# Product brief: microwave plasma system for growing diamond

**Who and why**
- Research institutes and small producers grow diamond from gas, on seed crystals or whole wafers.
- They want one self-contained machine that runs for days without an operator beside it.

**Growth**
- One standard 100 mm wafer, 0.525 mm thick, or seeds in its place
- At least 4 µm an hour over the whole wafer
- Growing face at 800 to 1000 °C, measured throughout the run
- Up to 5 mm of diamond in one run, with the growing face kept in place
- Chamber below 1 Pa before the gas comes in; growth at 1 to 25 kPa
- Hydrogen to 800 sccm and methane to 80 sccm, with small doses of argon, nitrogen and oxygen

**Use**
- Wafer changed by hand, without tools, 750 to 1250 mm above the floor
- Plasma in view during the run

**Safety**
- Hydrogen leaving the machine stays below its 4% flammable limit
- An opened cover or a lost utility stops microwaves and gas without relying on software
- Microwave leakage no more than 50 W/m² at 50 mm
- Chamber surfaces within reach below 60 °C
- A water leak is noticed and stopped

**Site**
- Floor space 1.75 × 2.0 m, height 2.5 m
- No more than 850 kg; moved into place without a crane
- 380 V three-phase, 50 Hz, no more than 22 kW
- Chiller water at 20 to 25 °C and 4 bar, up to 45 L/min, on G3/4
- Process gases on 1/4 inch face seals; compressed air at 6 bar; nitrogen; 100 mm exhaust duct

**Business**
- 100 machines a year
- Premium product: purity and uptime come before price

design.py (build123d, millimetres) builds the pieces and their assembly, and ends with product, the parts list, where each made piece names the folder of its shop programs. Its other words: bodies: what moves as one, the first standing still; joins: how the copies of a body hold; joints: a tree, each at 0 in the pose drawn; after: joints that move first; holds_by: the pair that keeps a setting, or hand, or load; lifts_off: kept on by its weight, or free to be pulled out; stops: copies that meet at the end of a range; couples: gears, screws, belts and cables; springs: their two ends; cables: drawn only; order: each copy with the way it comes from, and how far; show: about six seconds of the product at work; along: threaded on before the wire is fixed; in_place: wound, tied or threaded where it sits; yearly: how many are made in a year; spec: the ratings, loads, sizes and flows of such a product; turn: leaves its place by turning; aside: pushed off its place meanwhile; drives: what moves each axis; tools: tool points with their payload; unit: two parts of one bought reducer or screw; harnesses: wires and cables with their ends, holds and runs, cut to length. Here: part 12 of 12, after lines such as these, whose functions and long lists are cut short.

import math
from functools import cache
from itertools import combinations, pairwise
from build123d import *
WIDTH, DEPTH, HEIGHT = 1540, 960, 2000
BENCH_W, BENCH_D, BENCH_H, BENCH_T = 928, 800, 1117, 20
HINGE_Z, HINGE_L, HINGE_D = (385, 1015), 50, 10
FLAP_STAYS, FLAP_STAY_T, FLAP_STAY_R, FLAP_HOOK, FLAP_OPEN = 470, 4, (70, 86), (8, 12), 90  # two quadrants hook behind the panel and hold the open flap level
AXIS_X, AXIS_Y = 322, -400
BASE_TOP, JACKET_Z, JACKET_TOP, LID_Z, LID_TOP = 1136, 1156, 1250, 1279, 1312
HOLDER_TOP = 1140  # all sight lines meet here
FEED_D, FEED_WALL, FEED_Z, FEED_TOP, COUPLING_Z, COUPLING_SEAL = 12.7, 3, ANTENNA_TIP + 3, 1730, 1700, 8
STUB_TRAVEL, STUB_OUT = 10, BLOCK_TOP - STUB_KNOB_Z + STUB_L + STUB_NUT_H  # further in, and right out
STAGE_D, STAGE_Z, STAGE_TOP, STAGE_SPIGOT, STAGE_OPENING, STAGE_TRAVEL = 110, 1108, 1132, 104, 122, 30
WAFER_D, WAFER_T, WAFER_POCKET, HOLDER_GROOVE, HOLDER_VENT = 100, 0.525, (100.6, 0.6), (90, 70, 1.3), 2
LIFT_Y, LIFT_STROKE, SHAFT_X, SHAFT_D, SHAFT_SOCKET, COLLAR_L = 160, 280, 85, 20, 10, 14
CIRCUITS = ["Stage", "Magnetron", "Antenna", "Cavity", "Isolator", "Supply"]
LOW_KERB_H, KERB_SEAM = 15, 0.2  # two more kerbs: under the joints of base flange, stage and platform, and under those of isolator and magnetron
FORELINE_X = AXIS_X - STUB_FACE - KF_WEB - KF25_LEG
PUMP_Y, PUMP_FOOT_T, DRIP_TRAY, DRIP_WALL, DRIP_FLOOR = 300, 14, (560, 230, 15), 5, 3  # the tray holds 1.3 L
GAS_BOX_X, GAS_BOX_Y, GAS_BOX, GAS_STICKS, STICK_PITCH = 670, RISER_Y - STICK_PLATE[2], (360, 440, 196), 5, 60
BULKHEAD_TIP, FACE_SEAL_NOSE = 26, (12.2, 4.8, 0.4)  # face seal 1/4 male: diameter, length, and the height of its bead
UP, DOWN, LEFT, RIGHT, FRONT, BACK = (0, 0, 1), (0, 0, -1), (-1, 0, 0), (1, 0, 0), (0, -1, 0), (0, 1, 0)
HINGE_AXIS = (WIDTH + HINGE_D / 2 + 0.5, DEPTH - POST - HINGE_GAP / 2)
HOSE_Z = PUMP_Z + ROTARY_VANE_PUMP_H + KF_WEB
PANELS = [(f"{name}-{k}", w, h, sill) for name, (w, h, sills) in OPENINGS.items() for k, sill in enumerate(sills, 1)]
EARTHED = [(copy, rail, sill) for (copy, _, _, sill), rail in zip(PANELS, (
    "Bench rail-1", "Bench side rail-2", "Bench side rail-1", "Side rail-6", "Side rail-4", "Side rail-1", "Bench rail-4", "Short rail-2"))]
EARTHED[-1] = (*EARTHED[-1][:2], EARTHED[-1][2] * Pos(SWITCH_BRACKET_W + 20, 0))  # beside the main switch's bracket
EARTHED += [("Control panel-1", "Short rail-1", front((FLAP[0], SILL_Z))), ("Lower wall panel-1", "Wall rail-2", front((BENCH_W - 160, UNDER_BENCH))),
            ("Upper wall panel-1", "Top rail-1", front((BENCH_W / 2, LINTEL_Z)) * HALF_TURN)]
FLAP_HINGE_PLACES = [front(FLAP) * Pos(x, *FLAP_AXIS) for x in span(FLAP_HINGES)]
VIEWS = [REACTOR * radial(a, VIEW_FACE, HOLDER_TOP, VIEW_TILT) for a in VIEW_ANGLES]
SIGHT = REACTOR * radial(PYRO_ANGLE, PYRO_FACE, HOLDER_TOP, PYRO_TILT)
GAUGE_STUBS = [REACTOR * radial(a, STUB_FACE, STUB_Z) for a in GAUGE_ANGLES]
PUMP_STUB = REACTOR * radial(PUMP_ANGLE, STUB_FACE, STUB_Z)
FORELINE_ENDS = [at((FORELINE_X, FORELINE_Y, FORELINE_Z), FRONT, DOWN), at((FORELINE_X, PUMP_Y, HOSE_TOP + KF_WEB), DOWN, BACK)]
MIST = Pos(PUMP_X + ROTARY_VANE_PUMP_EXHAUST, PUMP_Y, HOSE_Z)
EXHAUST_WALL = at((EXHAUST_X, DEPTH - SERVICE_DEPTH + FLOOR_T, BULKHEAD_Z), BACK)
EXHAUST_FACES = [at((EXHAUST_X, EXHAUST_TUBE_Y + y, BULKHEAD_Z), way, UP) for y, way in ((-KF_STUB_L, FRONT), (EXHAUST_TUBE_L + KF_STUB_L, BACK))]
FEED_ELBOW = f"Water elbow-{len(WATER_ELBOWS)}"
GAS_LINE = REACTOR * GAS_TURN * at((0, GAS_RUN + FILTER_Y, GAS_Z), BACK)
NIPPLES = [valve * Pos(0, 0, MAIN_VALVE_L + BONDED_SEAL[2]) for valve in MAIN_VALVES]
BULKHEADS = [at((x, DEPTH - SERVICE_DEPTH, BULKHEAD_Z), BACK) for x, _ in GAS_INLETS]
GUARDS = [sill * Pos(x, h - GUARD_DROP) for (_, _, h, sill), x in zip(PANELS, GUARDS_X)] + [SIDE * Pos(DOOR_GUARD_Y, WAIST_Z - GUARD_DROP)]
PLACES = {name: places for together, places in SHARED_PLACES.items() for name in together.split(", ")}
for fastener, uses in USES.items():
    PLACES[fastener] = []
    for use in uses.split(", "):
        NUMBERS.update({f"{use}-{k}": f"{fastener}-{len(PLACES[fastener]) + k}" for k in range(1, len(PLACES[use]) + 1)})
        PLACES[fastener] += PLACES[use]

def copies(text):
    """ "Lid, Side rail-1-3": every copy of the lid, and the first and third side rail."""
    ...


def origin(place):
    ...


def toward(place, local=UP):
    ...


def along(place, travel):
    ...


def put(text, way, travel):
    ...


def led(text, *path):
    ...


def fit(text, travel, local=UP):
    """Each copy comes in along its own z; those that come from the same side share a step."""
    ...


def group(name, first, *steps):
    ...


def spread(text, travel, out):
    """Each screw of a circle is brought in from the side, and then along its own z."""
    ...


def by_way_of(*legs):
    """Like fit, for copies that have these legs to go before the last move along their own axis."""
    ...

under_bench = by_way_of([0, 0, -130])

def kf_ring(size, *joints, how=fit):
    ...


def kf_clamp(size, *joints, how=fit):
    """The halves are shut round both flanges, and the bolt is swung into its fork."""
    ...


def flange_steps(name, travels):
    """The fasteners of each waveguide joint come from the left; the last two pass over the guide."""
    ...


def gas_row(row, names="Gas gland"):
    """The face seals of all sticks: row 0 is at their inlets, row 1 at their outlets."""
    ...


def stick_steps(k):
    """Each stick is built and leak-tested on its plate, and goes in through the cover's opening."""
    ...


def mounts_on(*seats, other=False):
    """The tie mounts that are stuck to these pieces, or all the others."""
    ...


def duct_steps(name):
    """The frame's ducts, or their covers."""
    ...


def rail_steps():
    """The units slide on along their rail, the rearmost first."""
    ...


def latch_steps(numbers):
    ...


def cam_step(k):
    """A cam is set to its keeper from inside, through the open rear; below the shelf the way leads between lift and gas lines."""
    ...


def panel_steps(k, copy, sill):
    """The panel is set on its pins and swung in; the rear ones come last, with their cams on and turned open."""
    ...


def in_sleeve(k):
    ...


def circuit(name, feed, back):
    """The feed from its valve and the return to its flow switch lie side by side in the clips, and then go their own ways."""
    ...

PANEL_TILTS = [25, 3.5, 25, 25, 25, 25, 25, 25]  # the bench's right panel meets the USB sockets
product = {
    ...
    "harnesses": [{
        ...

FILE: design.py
        *circuit("Isolator", [in_sleeve(5), "Water elbow-12"], [in_sleeve(6), "Water elbow-13"]),
        *circuit("Supply", [(450, 665, 510), "Water fitting-3"], [(380, 640, 540), "Water fitting-4"]),
    ],
    "tools": [{"on": "Holder-1", "at": [AXIS_X, AXIS_Y, HOLDER_TOP], "payload_kg": 1}],
    "order": [
        # Frame, in a jig
        {"put": copies("Wall rail-1")}, put("Left post", LEFT, 100), put("Middle post", RIGHT, 100), put("Short rail-1", RIGHT, 100), put("Right post", RIGHT, 100),
        put("Side rail-1-2-3", BACK, 100), put("Rear post", BACK, 100), put("Rear rail-1", BACK, 100),
        put("Bench side rail-1-2", FRONT, 100), put("Bench post", FRONT, 100), put("Bench rail-1", FRONT, 100),
        put("Bearer-1-2-3", UP, 100), put("Foot plate", DOWN, 50), group("floor", "Cabinet floor", *fit("Floor nut", 10), put("Kerb, Drain pipe", UP, 70)),
        put("Bench floor", UP, 1900), put("Low kerb-1", UP, 30), put("@floor", UP, 1900),
        put("Rear middle post", UP, 100), put("Rack post", UP, 100), put("Rack runner", RIGHT, 700),
        group("service plate", "Water service plate", *fit("Exhaust nut", 10)), put("@service plate", BACK, 100), put("Power service plate", BACK, 100),
        put("Earth bar", FRONT, 60),
        put("Bench rail-4, Short rail-2", BACK, 100), put("Wall rail-2, Bench rail-2", FRONT, 100), put("Bench side rail-3-4", UP, 1100),
        put("Bench rail-3", UP, 150), put("Bench lug", UP, 50), put("Foreline post, Cable bar, Riser stay", UP, 50), put("Post cap", UP, 30), put("Regulator tab", FRONT, 30),
        put("Side rail-4-5-6", UP, 900), put("Bearer-4-5", UP, 100), group("shelf", "Shelf", *fit("Shelf nut", 10), put("Low kerb-2", UP, 30)), put("@shelf", UP, 800),
        put("Top rail, Rear rail-2", UP, 150), put("Side rail-7-8", UP, 150), group("roof", "Roof", *fit("Tower nut, Flue nut", 10), put("Tube hanger, Detector tab", DOWN, 20)),

        put("@roof", UP, 160), put("Switch bracket", BACK, 60), *fit("Guard tab", 60),
        *[led(f"Sill tab-{k}", along(PLACES["Sill tab"][k - 1], 20), along(sill, 100)) for k, (_, _, sill) in enumerate(EARTHED, 1)],
        *[put(pin, UP, 30) for pin in copies("Panel pin")], *fit("Keeper, Door keeper", 60), put("Post hinge", RIGHT, 60), *fit("Rivet nut, Riser nut", 30),
        put("Castor stem, Castor body, Castor pad, Castor thumb wheel, Castor wheel", DOWN, 40),
        *fit("Guard switch", 60), *[led(f"Guard nut-{k}", along(guard, -25), [0, 0, -40], along(guard, 100)) for k, guard in enumerate(GUARDS, 1)],
        *[step for name in ("Hose clip", "Hose clip screw") for copy in copies(name)[1:] for step in fit(copy, 90)],
        # Stage, bottom plate and both lifts
        group("stage", "Stage stem", put("Stage base", UP, 30), put("Stem plug", DOWN, 40), put("Water lance", UP, 320),
              put("Stage baffle", UP, 30), put("Stage", UP, 40)),
        group("bottom", "Bottom plate", put("Platform", UP, 30), put("Rim contact ring", UP, 20), put("Stage contact ring", UP, 60), put("Guide ring", DOWN, 40)),
        group("bellows", "Bellows flange", put("Bellows", DOWN, 30), put("Bellows foot", DOWN, 30), put("Stem seal", DOWN, 30), put("Bellows seal", UP, 20)),
        group("banjo", "Stem banjo", put("Banjo seal-1", DOWN, 20), put("Banjo seal-2", UP, 20)),
        group("yoke", "Stage yoke", put("Ball bush-1-2", DOWN, 60), *fit("Bush screw-1-2-3-4-5-6-7-8", 30), *fit("Sensor flag-2", 20), *fit("Flag screw-3-4", 20)),
        group("table", "Lift table", put("Lift carriage", UP, 30), *fit("Table screw-3-4-5-6", 50), *fit("Ball bush-3-4-5-6", 60, DOWN),
              *fit(", ".join(copies("Bush screw")[8:]), 30), *fit("Sensor flag-1, Hose clip-1", 20), *fit("Flag screw-1-2, Hose clip screw-1", 30)),
        group("lift limits", "Lift sensor rail", *fit("Limit sensor-1-2", 70, DOWN), *fit("Sensor nut-1-2", 50, DOWN), *fit("Sensor nut-5-6", 60)),
        group("stage limits", "Stage sensor rail", *fit("Limit sensor-3-4", 70, DOWN), *fit("Sensor nut-3-4", 50, DOWN), *fit("Sensor nut-7-8", 60)),
        group("lift", "@bottom", put("@bellows", DOWN, 30), *fit("Bellows screw", 130), *fit("Water elbow-1-2", 30), put("@stage", UP, 340), put("Stage rod", DOWN, 30),
              put("Stop collar-1", DOWN, 200), put("@yoke", DOWN, 150), put("Stem nut", DOWN, 100), put("Stop collar-2", DOWN, 60), *fit("Collar pinch screw-1-2", 30),
              put("@banjo", DOWN, 50), put("Stem circlip", DOWN, 20), *fit("Water fitting-1-2", 30), put("Stepper nut", UP, 30), *fit("Stepper nut screw", 30),
              put("@table", DOWN, 150), *fit("Table screw-1-2", 50), put("Stepper motor, Stepper screw", DOWN, 230), *fit("Stepper fixing", 30),
              put("Ball screw, Ball nut", DOWN, 340), *fit("Ball nut screw", 40), put("Lift shaft", DOWN, 340), put("Stop collar-3-4", DOWN, 60),
              *fit("Collar pinch screw-3-4", 30), put("Drive plate", DOWN, 80), *fit("Shaft screw", 40), put("Screw support, Screw support rings", DOWN, 70), *fit("Support screw", 40),
              put("Support nut", DOWN, 40), put("Lift coupling", DOWN, 40), *fit("Hub pinch screw", 30), put("Motor seat", DOWN, 90), *fit("Motor seat screw", 40), put("Lift motor, Lift motor shaft", DOWN, 60),
              *spread("Motor screw", 22, 30), put("Lift pillar", DOWN, 30), *fit("Pillar screw", 50), put("Top inner ring, Top outer ring", UP, 40),
              put("Top circlip", UP, 30), put("Head plate", UP, 90), put("Bottom seal, Shield gasket", UP, 140), put("Surround", UP, 40),
              put("@lift limits", BACK, 60), put("@stage limits", FRONT, 60), *fit("Sensor rail screw", 30)),
        put("@lift", UP, 950), *fit("Floor screw", 40),
        group("bench top", "Bench top", *fit(mounts_on("Bench top"), 30)), *fit(mounts_on("Lift table", "Bench rail-3"), 60),
        put("@bench top", UP, 100), *fit("Bench screw", 150), led("Head plate screw", [0, 0, -60], [0, 80, 0], [0, 0, -80]), put("Hose sleeve, Cable sleeve, Shelf grommet", UP, 40),
        # Cavity
        group("base flange", "Base flange", put("Base cover", DOWN, 30)),
        group("base", "Neck", put("Neck flange", DOWN, 30), *fit("Pump stub, Gauge stub, Tube stub-1-2-3", 40), put("@base flange", UP, 30), put("Base seal", UP, 20),
              *by_way_of([-60, 60, 0])("Water fitting-5-6", 15)),
        group("cavity", "Lower flange", put("Cavity wall", UP, 30), put("Jacket baffle", UP, 110), put("Water jacket", UP, 120), put("Upper flange", UP, 30),
              *fit("View port, Pyrometer port, Water boss", 60), put("@base", DOWN, 30), *fit("Cavity screw", 40), led("Thermal switch", [0, 0, -15], [0, -80, 0])),
        put("@cavity", UP, 150), *fit("Base screw", 150),
        *kf_ring(25, 1, 2, 3, 4), *fit("Viewport flange, Viewport glass", 30), *kf_clamp(25, 1, 2, 3, 4),
        *fit("Copper gasket", 20), *fit("Sight flange, Sight glass", 20), *fit("Sight screw", 25),
        put("Holder", UP, 180), put("Wafer", UP, 180), put("Outer window seal-1", UP, 40),
        # Antenna, window and lid
        group("antenna", "Antenna cone", put("Feed tube", UP, 70), put("Antenna cap", UP, 480), put("Inner conductor", UP, 480),
              put("Inner window seal-1", UP, 490), put("Window ring", UP, 490), put("Inner window seal-2", UP, 480), put("Antenna plate", UP, 480),
              *fit("Antenna screw", 30)),
        put("@antenna", UP, 80), put("Outer window seal-2", UP, 480),
        group("lid", "Lid", put("Inner cover, Outer cover, Air cover", UP, 30)), put("@lid", UP, 480), *fit("Lid screw", 60),
        put("Outer conductor", UP, 450), *spread("Conductor screw", 25, 40),
        *fit("Water elbow-3-4-5-6-7, Jumper fitting, Window elbow, Bleed screw", 20),
        # Wall panels
        group("lower wall", "Lower wall panel", *fit("Panel tab-10", 30)), group("wall", "Upper wall panel", *fit("Panel tab-11", 30), put("Gas grommet", UP, 60)),
        led("@lower wall", [0, 0, 25], [0, -60, 0]), put("@wall", FRONT, 60), *fit("Panel screw-1-2-3-4-5-6-7-8", 100),
        put("Guide collar", FRONT, 30), *fit("Collar screw", 30),
        *[step for copy in copies(mounts_on("Shelf") + ", Leak sensor-3, Leak sensor screw-3") for step in fit(copy, 30)],
        # Microwave line, from the head forward
        led("Magnetron head", [0, 0, LOW_KERB_H + 5], [0, 600, 0]), *fit("Magnetron screw", 30),
        led("Flexible guide", [0, 60, 0], [-450, 0, 0]), put("Isolator", LEFT, 600),
        group("tuner", "Tuner guide", put("Guide flange-2", FRONT, 30), put("Guide flange-3", BACK, 30), put("Tuner block", UP, 30)),
        led("@tuner", [0, -40, 0], [0, 0, 400]), put("Stub contact ring", UP, 60), put("Stub nut", UP, 30), put("Tuning stub", UP, 100),
        put("Lower saddle", UP, 370), *fit("Saddle screw", 30), put("Coax contact ring", UP, 350),
        group("converter", "Converter guide", put("Guide flange-1", BACK, 30), put("Water bar", LEFT, 30), put("Converter rib", RIGHT, 30)),
        put("@converter", UP, 380), *flange_steps("Flange screw", [32]), *flange_steps("Flange nut", [15]), *flange_steps("Generator screw", (40, 24, 24)),
        put("Upper saddle", UP, 300), *fit("Tie bolt", 110), put("Antenna shim", UP, 330),
        group("cone", "Converter cone", put("Cone contact ring", DOWN, 40)), put("@cone", UP, 330), *fit("Cone screw", 70),
        put("Disc spring", UP, 230), put("Antenna nut", UP, 230),
        group("water head", "Water head", put("Divider tube", DOWN, 60), put("Conductor seal", DOWN, 360), put("Feed seal-1", UP, 30)),
        put("@water head", UP, 510), *fit("Head set screw", 20), put("Feed circlip", UP, 110), *fit("Water elbow-8-9-10-11-12-13-14-15", 15),
        {"put": copies("Lid jumper, Converter hose, Jacket hose"), "in_place": "threaded"},
        group("plunger", "Short plunger", put("Short quill", FRONT, 30), put("Short slider", FRONT, 100), *fit("Slider screw", 100)),
        group("short", "Short housing", put("@plunger", BACK, 90), *fit("Short stop screw", 30), put("Short spindle", FRONT, 160),
              put("Spindle inner ring-1, Spindle outer ring-1", FRONT, 80), put("Spindle inner ring-2, Spindle outer ring-2", FRONT, 80),
              put("Short cap", FRONT, 60), *fit("Short cap screw", 30), put("Handwheel", FRONT, 60), put("Handwheel ring, Handwheel washer", FRONT, 30),
              *fit("Handwheel screw", 30)),
        put("@short", FRONT, 130), *fit("Short screw", 65),
        group("coupling", "Gas coupling", put("Feed seal-2", DOWN, 30)), put("@coupling", UP, 60),
        group("gas line", "Gas tube", *fit("Gas filter, Gas filter shell", 30)),
        {**led("@gas line", along(GAS_LINE, -80)), "aside": {"Gas coupling-1": [0, 0, -22]}},
        # Pyrometer
        group("pyrometer", "Stand plate", put("Slide foot, Cross slide, Slide saddle, Slide table, Micrometer", UP, 30), *fit("Slide screw", 30), put("Pyrometer post", UP, 30),
              put("Pyrometer mount", UP, 200), *fit("Mount set screw", 30), *fit("Pyrometer", 110, BACK), *fit("Pyrometer screw", 80)),
        put("Stand base", UP, 30), put("@pyrometer", RIGHT, 200), *fit("Stand screw", 160),
        # Vacuum line
        *kf_ring(16, 1, 2, 3, how=under_bench), *under_bench("Process gauge, Pirani gauge, Vent valve", 20),
        *under_bench("Bypass valve, Vacuum switch, Relief valve", 20),
        *kf_clamp(16, 1, 2, 3, how=under_bench), *kf_ring(25, 5, how=under_bench), *under_bench("Vacuum elbow", 20, LEFT), *kf_clamp(25, 5, how=under_bench),
        *kf_ring(25, 6), put("Throttle valve", DOWN, 30), *kf_clamp(25, 6, how=under_bench),
        *kf_ring(25, 7), put("Isolation valve", DOWN, 30), *kf_clamp(25, 7),
        put("Throttle stay", DOWN, 150), *fit("Stay screw", 150),
        group("foreline", "Foreline", *fit("Foreline flange-1-2, Tube stub-4", 30), *kf_ring(25, 8, 9)), put("@foreline", BACK, 30), *kf_clamp(25, 8),
        *by_way_of([0, 110, 0], [60, 0, 0], [0, 0, -130])("Bypass tube", 20, RIGHT),
        led("Pipe clamp-1", [0, 50, 0], [0, 0, -25]), put("Pipe clamp-2", UP, 30), *fit("Pipe clamp screw", 60),
        put("Drip tray", LEFT, 650), put("Pump buffer", UP, 50), *fit("Buffer nut", 30),
        put("Pump", LEFT, 650), *spread("Pump screw", 21, 180), put("KF25 ring-10, KF25 seal-10", UP, 20),
        put("Vacuum hose-1", LEFT, 200), *kf_clamp(25, 9, 10),
        # Supply, water, gas box and electrical plate
        put("High voltage supply", RIGHT, 800), *fit("Rack screw", 30),
        group("pilots", "Pilot manifold", put("Pilot valve", UP, 20), *fit("Pilot valve screw", 50), *fit("Pilot fitting-1-2-3-4-5-6-13, Silencer", 20)),
        group("manifold", "Gas manifold", put(gas_row(1), DOWN, 20)),
        group("gas box", "Gas box", put("Cover ledge", BACK, 40), put("Flue collar", UP, 20),
              *[step for k in range(1, GAS_STICKS + 1) for step in stick_steps(k)], *fit("Stick screw", 30),
              put(gas_row(0, "Gas gasket"), DOWN, 20), put(gas_row(0), DOWN, 20), put(gas_row(1, "Gas gasket"), UP, 20), put("@manifold", UP, 20),
              put("@pilots", UP, 30), put("Hydrogen detector-1, Draught switch, Bus gland", UP, 40),
              led("Detector nut-1, Draught switch nut, Bus gland nut", [0, 0, -35], [-20, 0, 0]), *fit("Pilot manifold screw, Pilot fitting-7-8-9-10-11, Pilot tee", 25)),
        *by_way_of([0, 0, -120])("Hydrogen detector-2, Detector nut-2", 50),
        put("@gas box", BACK, 300), led("Gas box screw-1-2", [0, 0, 40], [25, 0, 0]), led("Gas box screw-3-4", [0, 0, 40], [-25, 0, 0]),
        put("Gas tail-1-2-3-4-5", DOWN, 200), put("Gas tail-6", LEFT, 100), put("Relief bulkhead", DOWN, 60), *fit("Relief bulkhead nut", 30),
        *by_way_of([0, 0, -70])("Tube clip", 20), *by_way_of([0, 0, -70])("Tube clip screw", 20), led("Mixed gas tube", along(GAS_LINE, 950)),
        put("Gas bulkhead", FRONT, 70), *fit("Gas bulkhead nut", 40), put("Gas riser", LEFT, 900),
        led("Riser clamp-1", [0, 0, -150], [0, -20, 0]), led("Riser clamp-2", [0, 0, 40], [0, -20, 0]), put("Riser clamp-3-4", BACK, 20),
        *fit("Riser clamp screw", 50),
        group("flue", "Flue", put("Flue flange", UP, 60)), put("@flue", UP, 300), *fit("Flue screw", 60),
        # Pump exhaust and air
        put("KF25 ring-11, KF25 seal-11", UP, 20), put("Mist filter", UP, 30), *kf_clamp(25, 11, how=lambda text, travel, local: fit(text, 3 * travel, local)),
        group("exhaust wall", "Exhaust tube", put("Exhaust plate", BACK, 30), *fit("Foreline flange-5-6", 30)), put("@exhaust wall", BACK, 80), *fit("Exhaust screw", 40),
        group("exhaust", "Exhaust pipe", *fit("Foreline flange-3-4", 30), *kf_ring(25, 12, 13)), put("@exhaust", BACK, 30), *kf_clamp(25, 12),
        *kf_ring(25, 14), put("Vacuum hose-2", LEFT, 200), *kf_clamp(25, 13), *kf_clamp(25, 14, how=by_way_of([0, -70, 0], [0, 0, 120])),
        led("Feed bulkhead, Air bulkhead, Purge flow switch", [0, -80, 0], [0, 0, 120]), *fit("Feed bulkhead nut, Air bulkhead nut", 40),
        put("Air regulator", DOWN, 60), *fit("Regulator nut", 60),
        *fit(FEED_ELBOW + ", Air tee, Purge valve, Pilot fitting-12", 15), *fit("Air flow switch", 15), *fit("Pilot fitting-14", 100),
        # Mains entry
        put("Mains gland, Main switch plate, Main switch handle, Network socket", BACK, 60), *fit("Mains gland nut", 60), *fit("Main switch nut, Network nut", 60, DOWN),
        put("Main switch contacts", FRONT, 60), *fit("Earth lug screw", 40),
        group("electrics", "Electrical plate", put("Short DIN rail, DIN rail", RIGHT, 40), *fit("Rail screw-1-2-3-4-5-6", 20), *rail_steps(),
              put("Wiring duct-1-2-3, Upright duct", RIGHT, 140), put("Servo drive", RIGHT, 40), *fit(", ".join(copies("Rail screw")[6:]), 70),
              *fit("Board standoff", 70), put("Interlock board", RIGHT, 60), *fit("Board screw", 40)),
        led("@electrics", [60, 0, 0], [0, 1000, 0]), *fit("Plate screw", 40),
        *by_way_of([0, 70, 0])(mounts_on("Cabinet floor"), 60), *by_way_of([0, 0, -90])(mounts_on("Rear rail-2"), 60),
        *[step for mount in copies(mounts_on("Bench floor", "Bearer-4")) for step in fit(mount, 60)],
        *fit(mounts_on("Side door", "Control panel", "Bench top", "Cabinet floor", "Rear rail-2", "Bench floor", "Shelf", "Bearer-4", "Lift table", "Bench rail-3", other=True), 60),
        *duct_steps("Wiring duct"),
        *[step for copy in copies("Leak sensor-1-2, Leak sensor screw-1-2") for step in fit(copy, 30)],
        *[group(word, f"Water manifold-{k}", *fit(f"Bonded seal-{k}", 20), *fit(valve, 30))
          for k, (word, valve) in enumerate((("feed", "Water stop valve"), ("return", "Water check valve")), 1)],
        group("water", "Manifold bracket", put("@feed", UP, 30), put("@return", UP, 30), *fit("Manifold screw", 70), *fit("Water probe", 50),
              put("Water valve body, Water valve handle", UP, 30), put("Flow switch", UP, 30), put("Manifold fitting", UP, 30)),
        led("@water", [0, -40, 0], [0, 0, 300], [0, 400, 0]), led("Bracket screw-1-3", [0, 0, 20], [-32, 0, 0], [0, 0, 200]),
        led("Bracket screw-2-4", [0, 0, 20], [40, 0, 0], [0, 0, 200]), *fit("Bonded seal-3-4", 50), *fit("Water nipple", 50), *fit("Water fitting-3-4", 30),
        # Control panel
        group("flap", "Flap frame", put("Flap stay", BACK, 30), put("Flap pane", BACK, 30), put("Flap pull", FRONT, 30), put("Flap magnet", BACK, 20),
              put("Flap hinge, Flap leaf", BACK, 30), *fit("Flap leaf screw", 20)),
        group("controls", "Control panel", put("Keyboard pocket, Panel tab-9", BACK, 40), put("Screen housing, Screen glass", FRONT, 80), *fit("Screen screw", 60),
              put("Badge, Legend plate, Stop guard, USB socket", FRONT, 50), put("Stop button body, Stop button head", FRONT, 70),
              put("Selector head, Selector handle", FRONT, 40), put("Stop button nut, Selector nut, USB nut", BACK, 50),
              put("Stop button contacts, Selector contacts", BACK, 40), put("Keyboard", FRONT, 150), *fit(mounts_on("Control panel"), 60),
              {**led("@flap", [0, 0, -FLAP_HOOK[0]], [0, -40, 0]), "turn": {"at": origin(FLAP_HINGE_PLACES[0]), "axis": RIGHT, "angle": FLAP_OPEN - 1}}, *fit("Flap hinge screw", 30)),
        put("@controls", FRONT, 200), led("Panel screw-9-11-13-15", [100, 0, 0], [0, 140, 0]),
        led("Panel screw-10-12-14-16", [-100, 0, 0], [0, 140, 0]),
        put("Tower body, Tower green lens, Tower frosted lens", UP, 30), *fit("Tower screw", 50),
        put("Mouse", UP, 30), put("Mouse plug, USB cap", FRONT, 30),
        put("Gas box cover", BACK, 100), *fit("Gas cover screw", 30), *duct_steps("Duct cover"),
        # Door and lift-off panels
        group("door", "Side door", put("Door hinge", BACK, 30), *latch_steps("17"), *fit("Guard magnet-9", 30, DOWN), put("Fan frame, Fan rotor", LEFT, 50),
              put("Fan guard", LEFT, 30), *fit("Fan screw, Earth screw", 50), *fit("Fan nut, Earth nut-1, " + mounts_on("Side door"), 30), *fit("Earth nut-2", 30)),
        {"put": ["@door"], "turn": {"at": [*HINGE_AXIS, 0], "axis": UP, "angle": 90}, "path": [[0, 0, 25], [200, 0, 0]]}, cam_step(17),
        *fit("Duct cover-1-2-3, Upright duct cover", 20),
        *[step for k, (copy, _, _, sill) in enumerate(PANELS, 1) for step in panel_steps(k, copy, sill)],
    ],
    "show": [
        {"move": {"latch 1": 90, "latch 2": 90, "latch 17": 90}, "seconds": 0.3},
        {"move": {"loading panel": PANEL_TILTS[0], "side door": 100, "flap": FLAP_OPEN}, "seconds": 0.8},
        {"move": {"loading lift": -LIFT_STROKE}, "seconds": 1},
        {"move": {"loading lift": 0}, "seconds": 1},
        {"move": {"loading panel": 0, "side door": 0}, "seconds": 0.7},
        {"move": {"latch 1": 0, "latch 2": 0, "latch 17": 0, "selector": -90, "micrometer x": 720, "micrometer y": 720,
                  **{f"stub nut {k}": 360 * STUB_TRAVEL for k in (1, 3)}}, "seconds": 0.4},
        {"light": True, "seconds": 0.2},
        {"move": {"handwheel": 1440, "stub 1": -360 * STUB_TRAVEL, "stub 3": -360 * STUB_TRAVEL, "stage": STAGE_TRAVEL, "fan 1": 1800, "fan 2": 1800}, "seconds": 1.1},
        {"move": {"handwheel": 0, "stage": -STAGE_TRAVEL, "fan 1": 3600, "fan 2": 3600}, "seconds": 1.1},
    ],
    "spec": {
        "size": [WIDTH + HINGE_D, DEPTH + BENCH_D, HEIGHT + 261],
        "grams": 720000,
        "volts": 380, "watts": 18000, "mbar": 0.007, "wafer": WAFER_D, "range_c": [600, 1100], "meets": ["H2", "CH4", "H2 plasma"],
        "vacuum": copies("Cavity wall, Lower flange, Upper flange, Base flange, Neck, Neck flange, Bottom plate, Window ring, Antenna cone, Bellows, Foreline"),
        "hot": {"Wafer-1": 1000},
        # Each circuit, with the valves of the others shut
        "flows": [{"of": "water", "bar": 4, "in": origin(NIPPLES[0]), "out": origin(NIPPLES[1]), "bore": 4,
                   "open": {f"{other.lower()} valve": 0 if other == name else 90 for other in CIRCUITS},
                   "shut": {f"{other.lower()} valve": 90 for other in CIRCUITS}} for name in CIRCUITS]
        # Hydrogen from its bulkhead to the antenna's tip; the cavity to the pump; the pump to the exhaust flange
        + [{"of": "hydrogen", "bar": 0.3, "in": origin(BULKHEADS[0]), "out": [AXIS_X, AXIS_Y, FEED_Z + 5], "bore": 4},
           {"of": "vacuum", "in": [AXIS_X, AXIS_Y, JACKET_Z + 30], "out": [FORELINE_X, PUMP_Y, HOSE_Z - 15], "bore": 6},
           {"of": "nitrogen", "bar": 0.2, "in": origin(MIST * Pos(0, 0, -15)), "out": origin(EXHAUST_WALL), "bore": 20}],
        "mates": [
            ["Pump stub-1", "KF25 flange", origin(PUMP_STUB), toward(PUMP_STUB)],
            ["Gauge stub-1", "KF16 flange", origin(GAUGE_STUBS[0]), toward(GAUGE_STUBS[0])],
            ["View port-1", "KF25 flange", origin(VIEWS[0]), toward(VIEWS[0])],
            ["Pyrometer port-1", "CF16 flange", origin(SIGHT), toward(SIGHT)],
            ["Foreline flange-2", "KF25 flange", origin(FORELINE_ENDS[1]), toward(FORELINE_ENDS[1])],
            ["Foreline flange-6", "KF25 flange", origin(EXHAUST_FACES[1]), toward(EXHAUST_FACES[1])],
            ["Holder-1", "wafer pocket 100"],
            ["Gas bulkhead-1", "face seal 1/4 male", origin(BULKHEADS[0] * Pos(0, 0, BULKHEAD_TIP)), toward(BULKHEADS[0])],
            ["Water nipple-1", "G3/4"],
        ],
    },
}
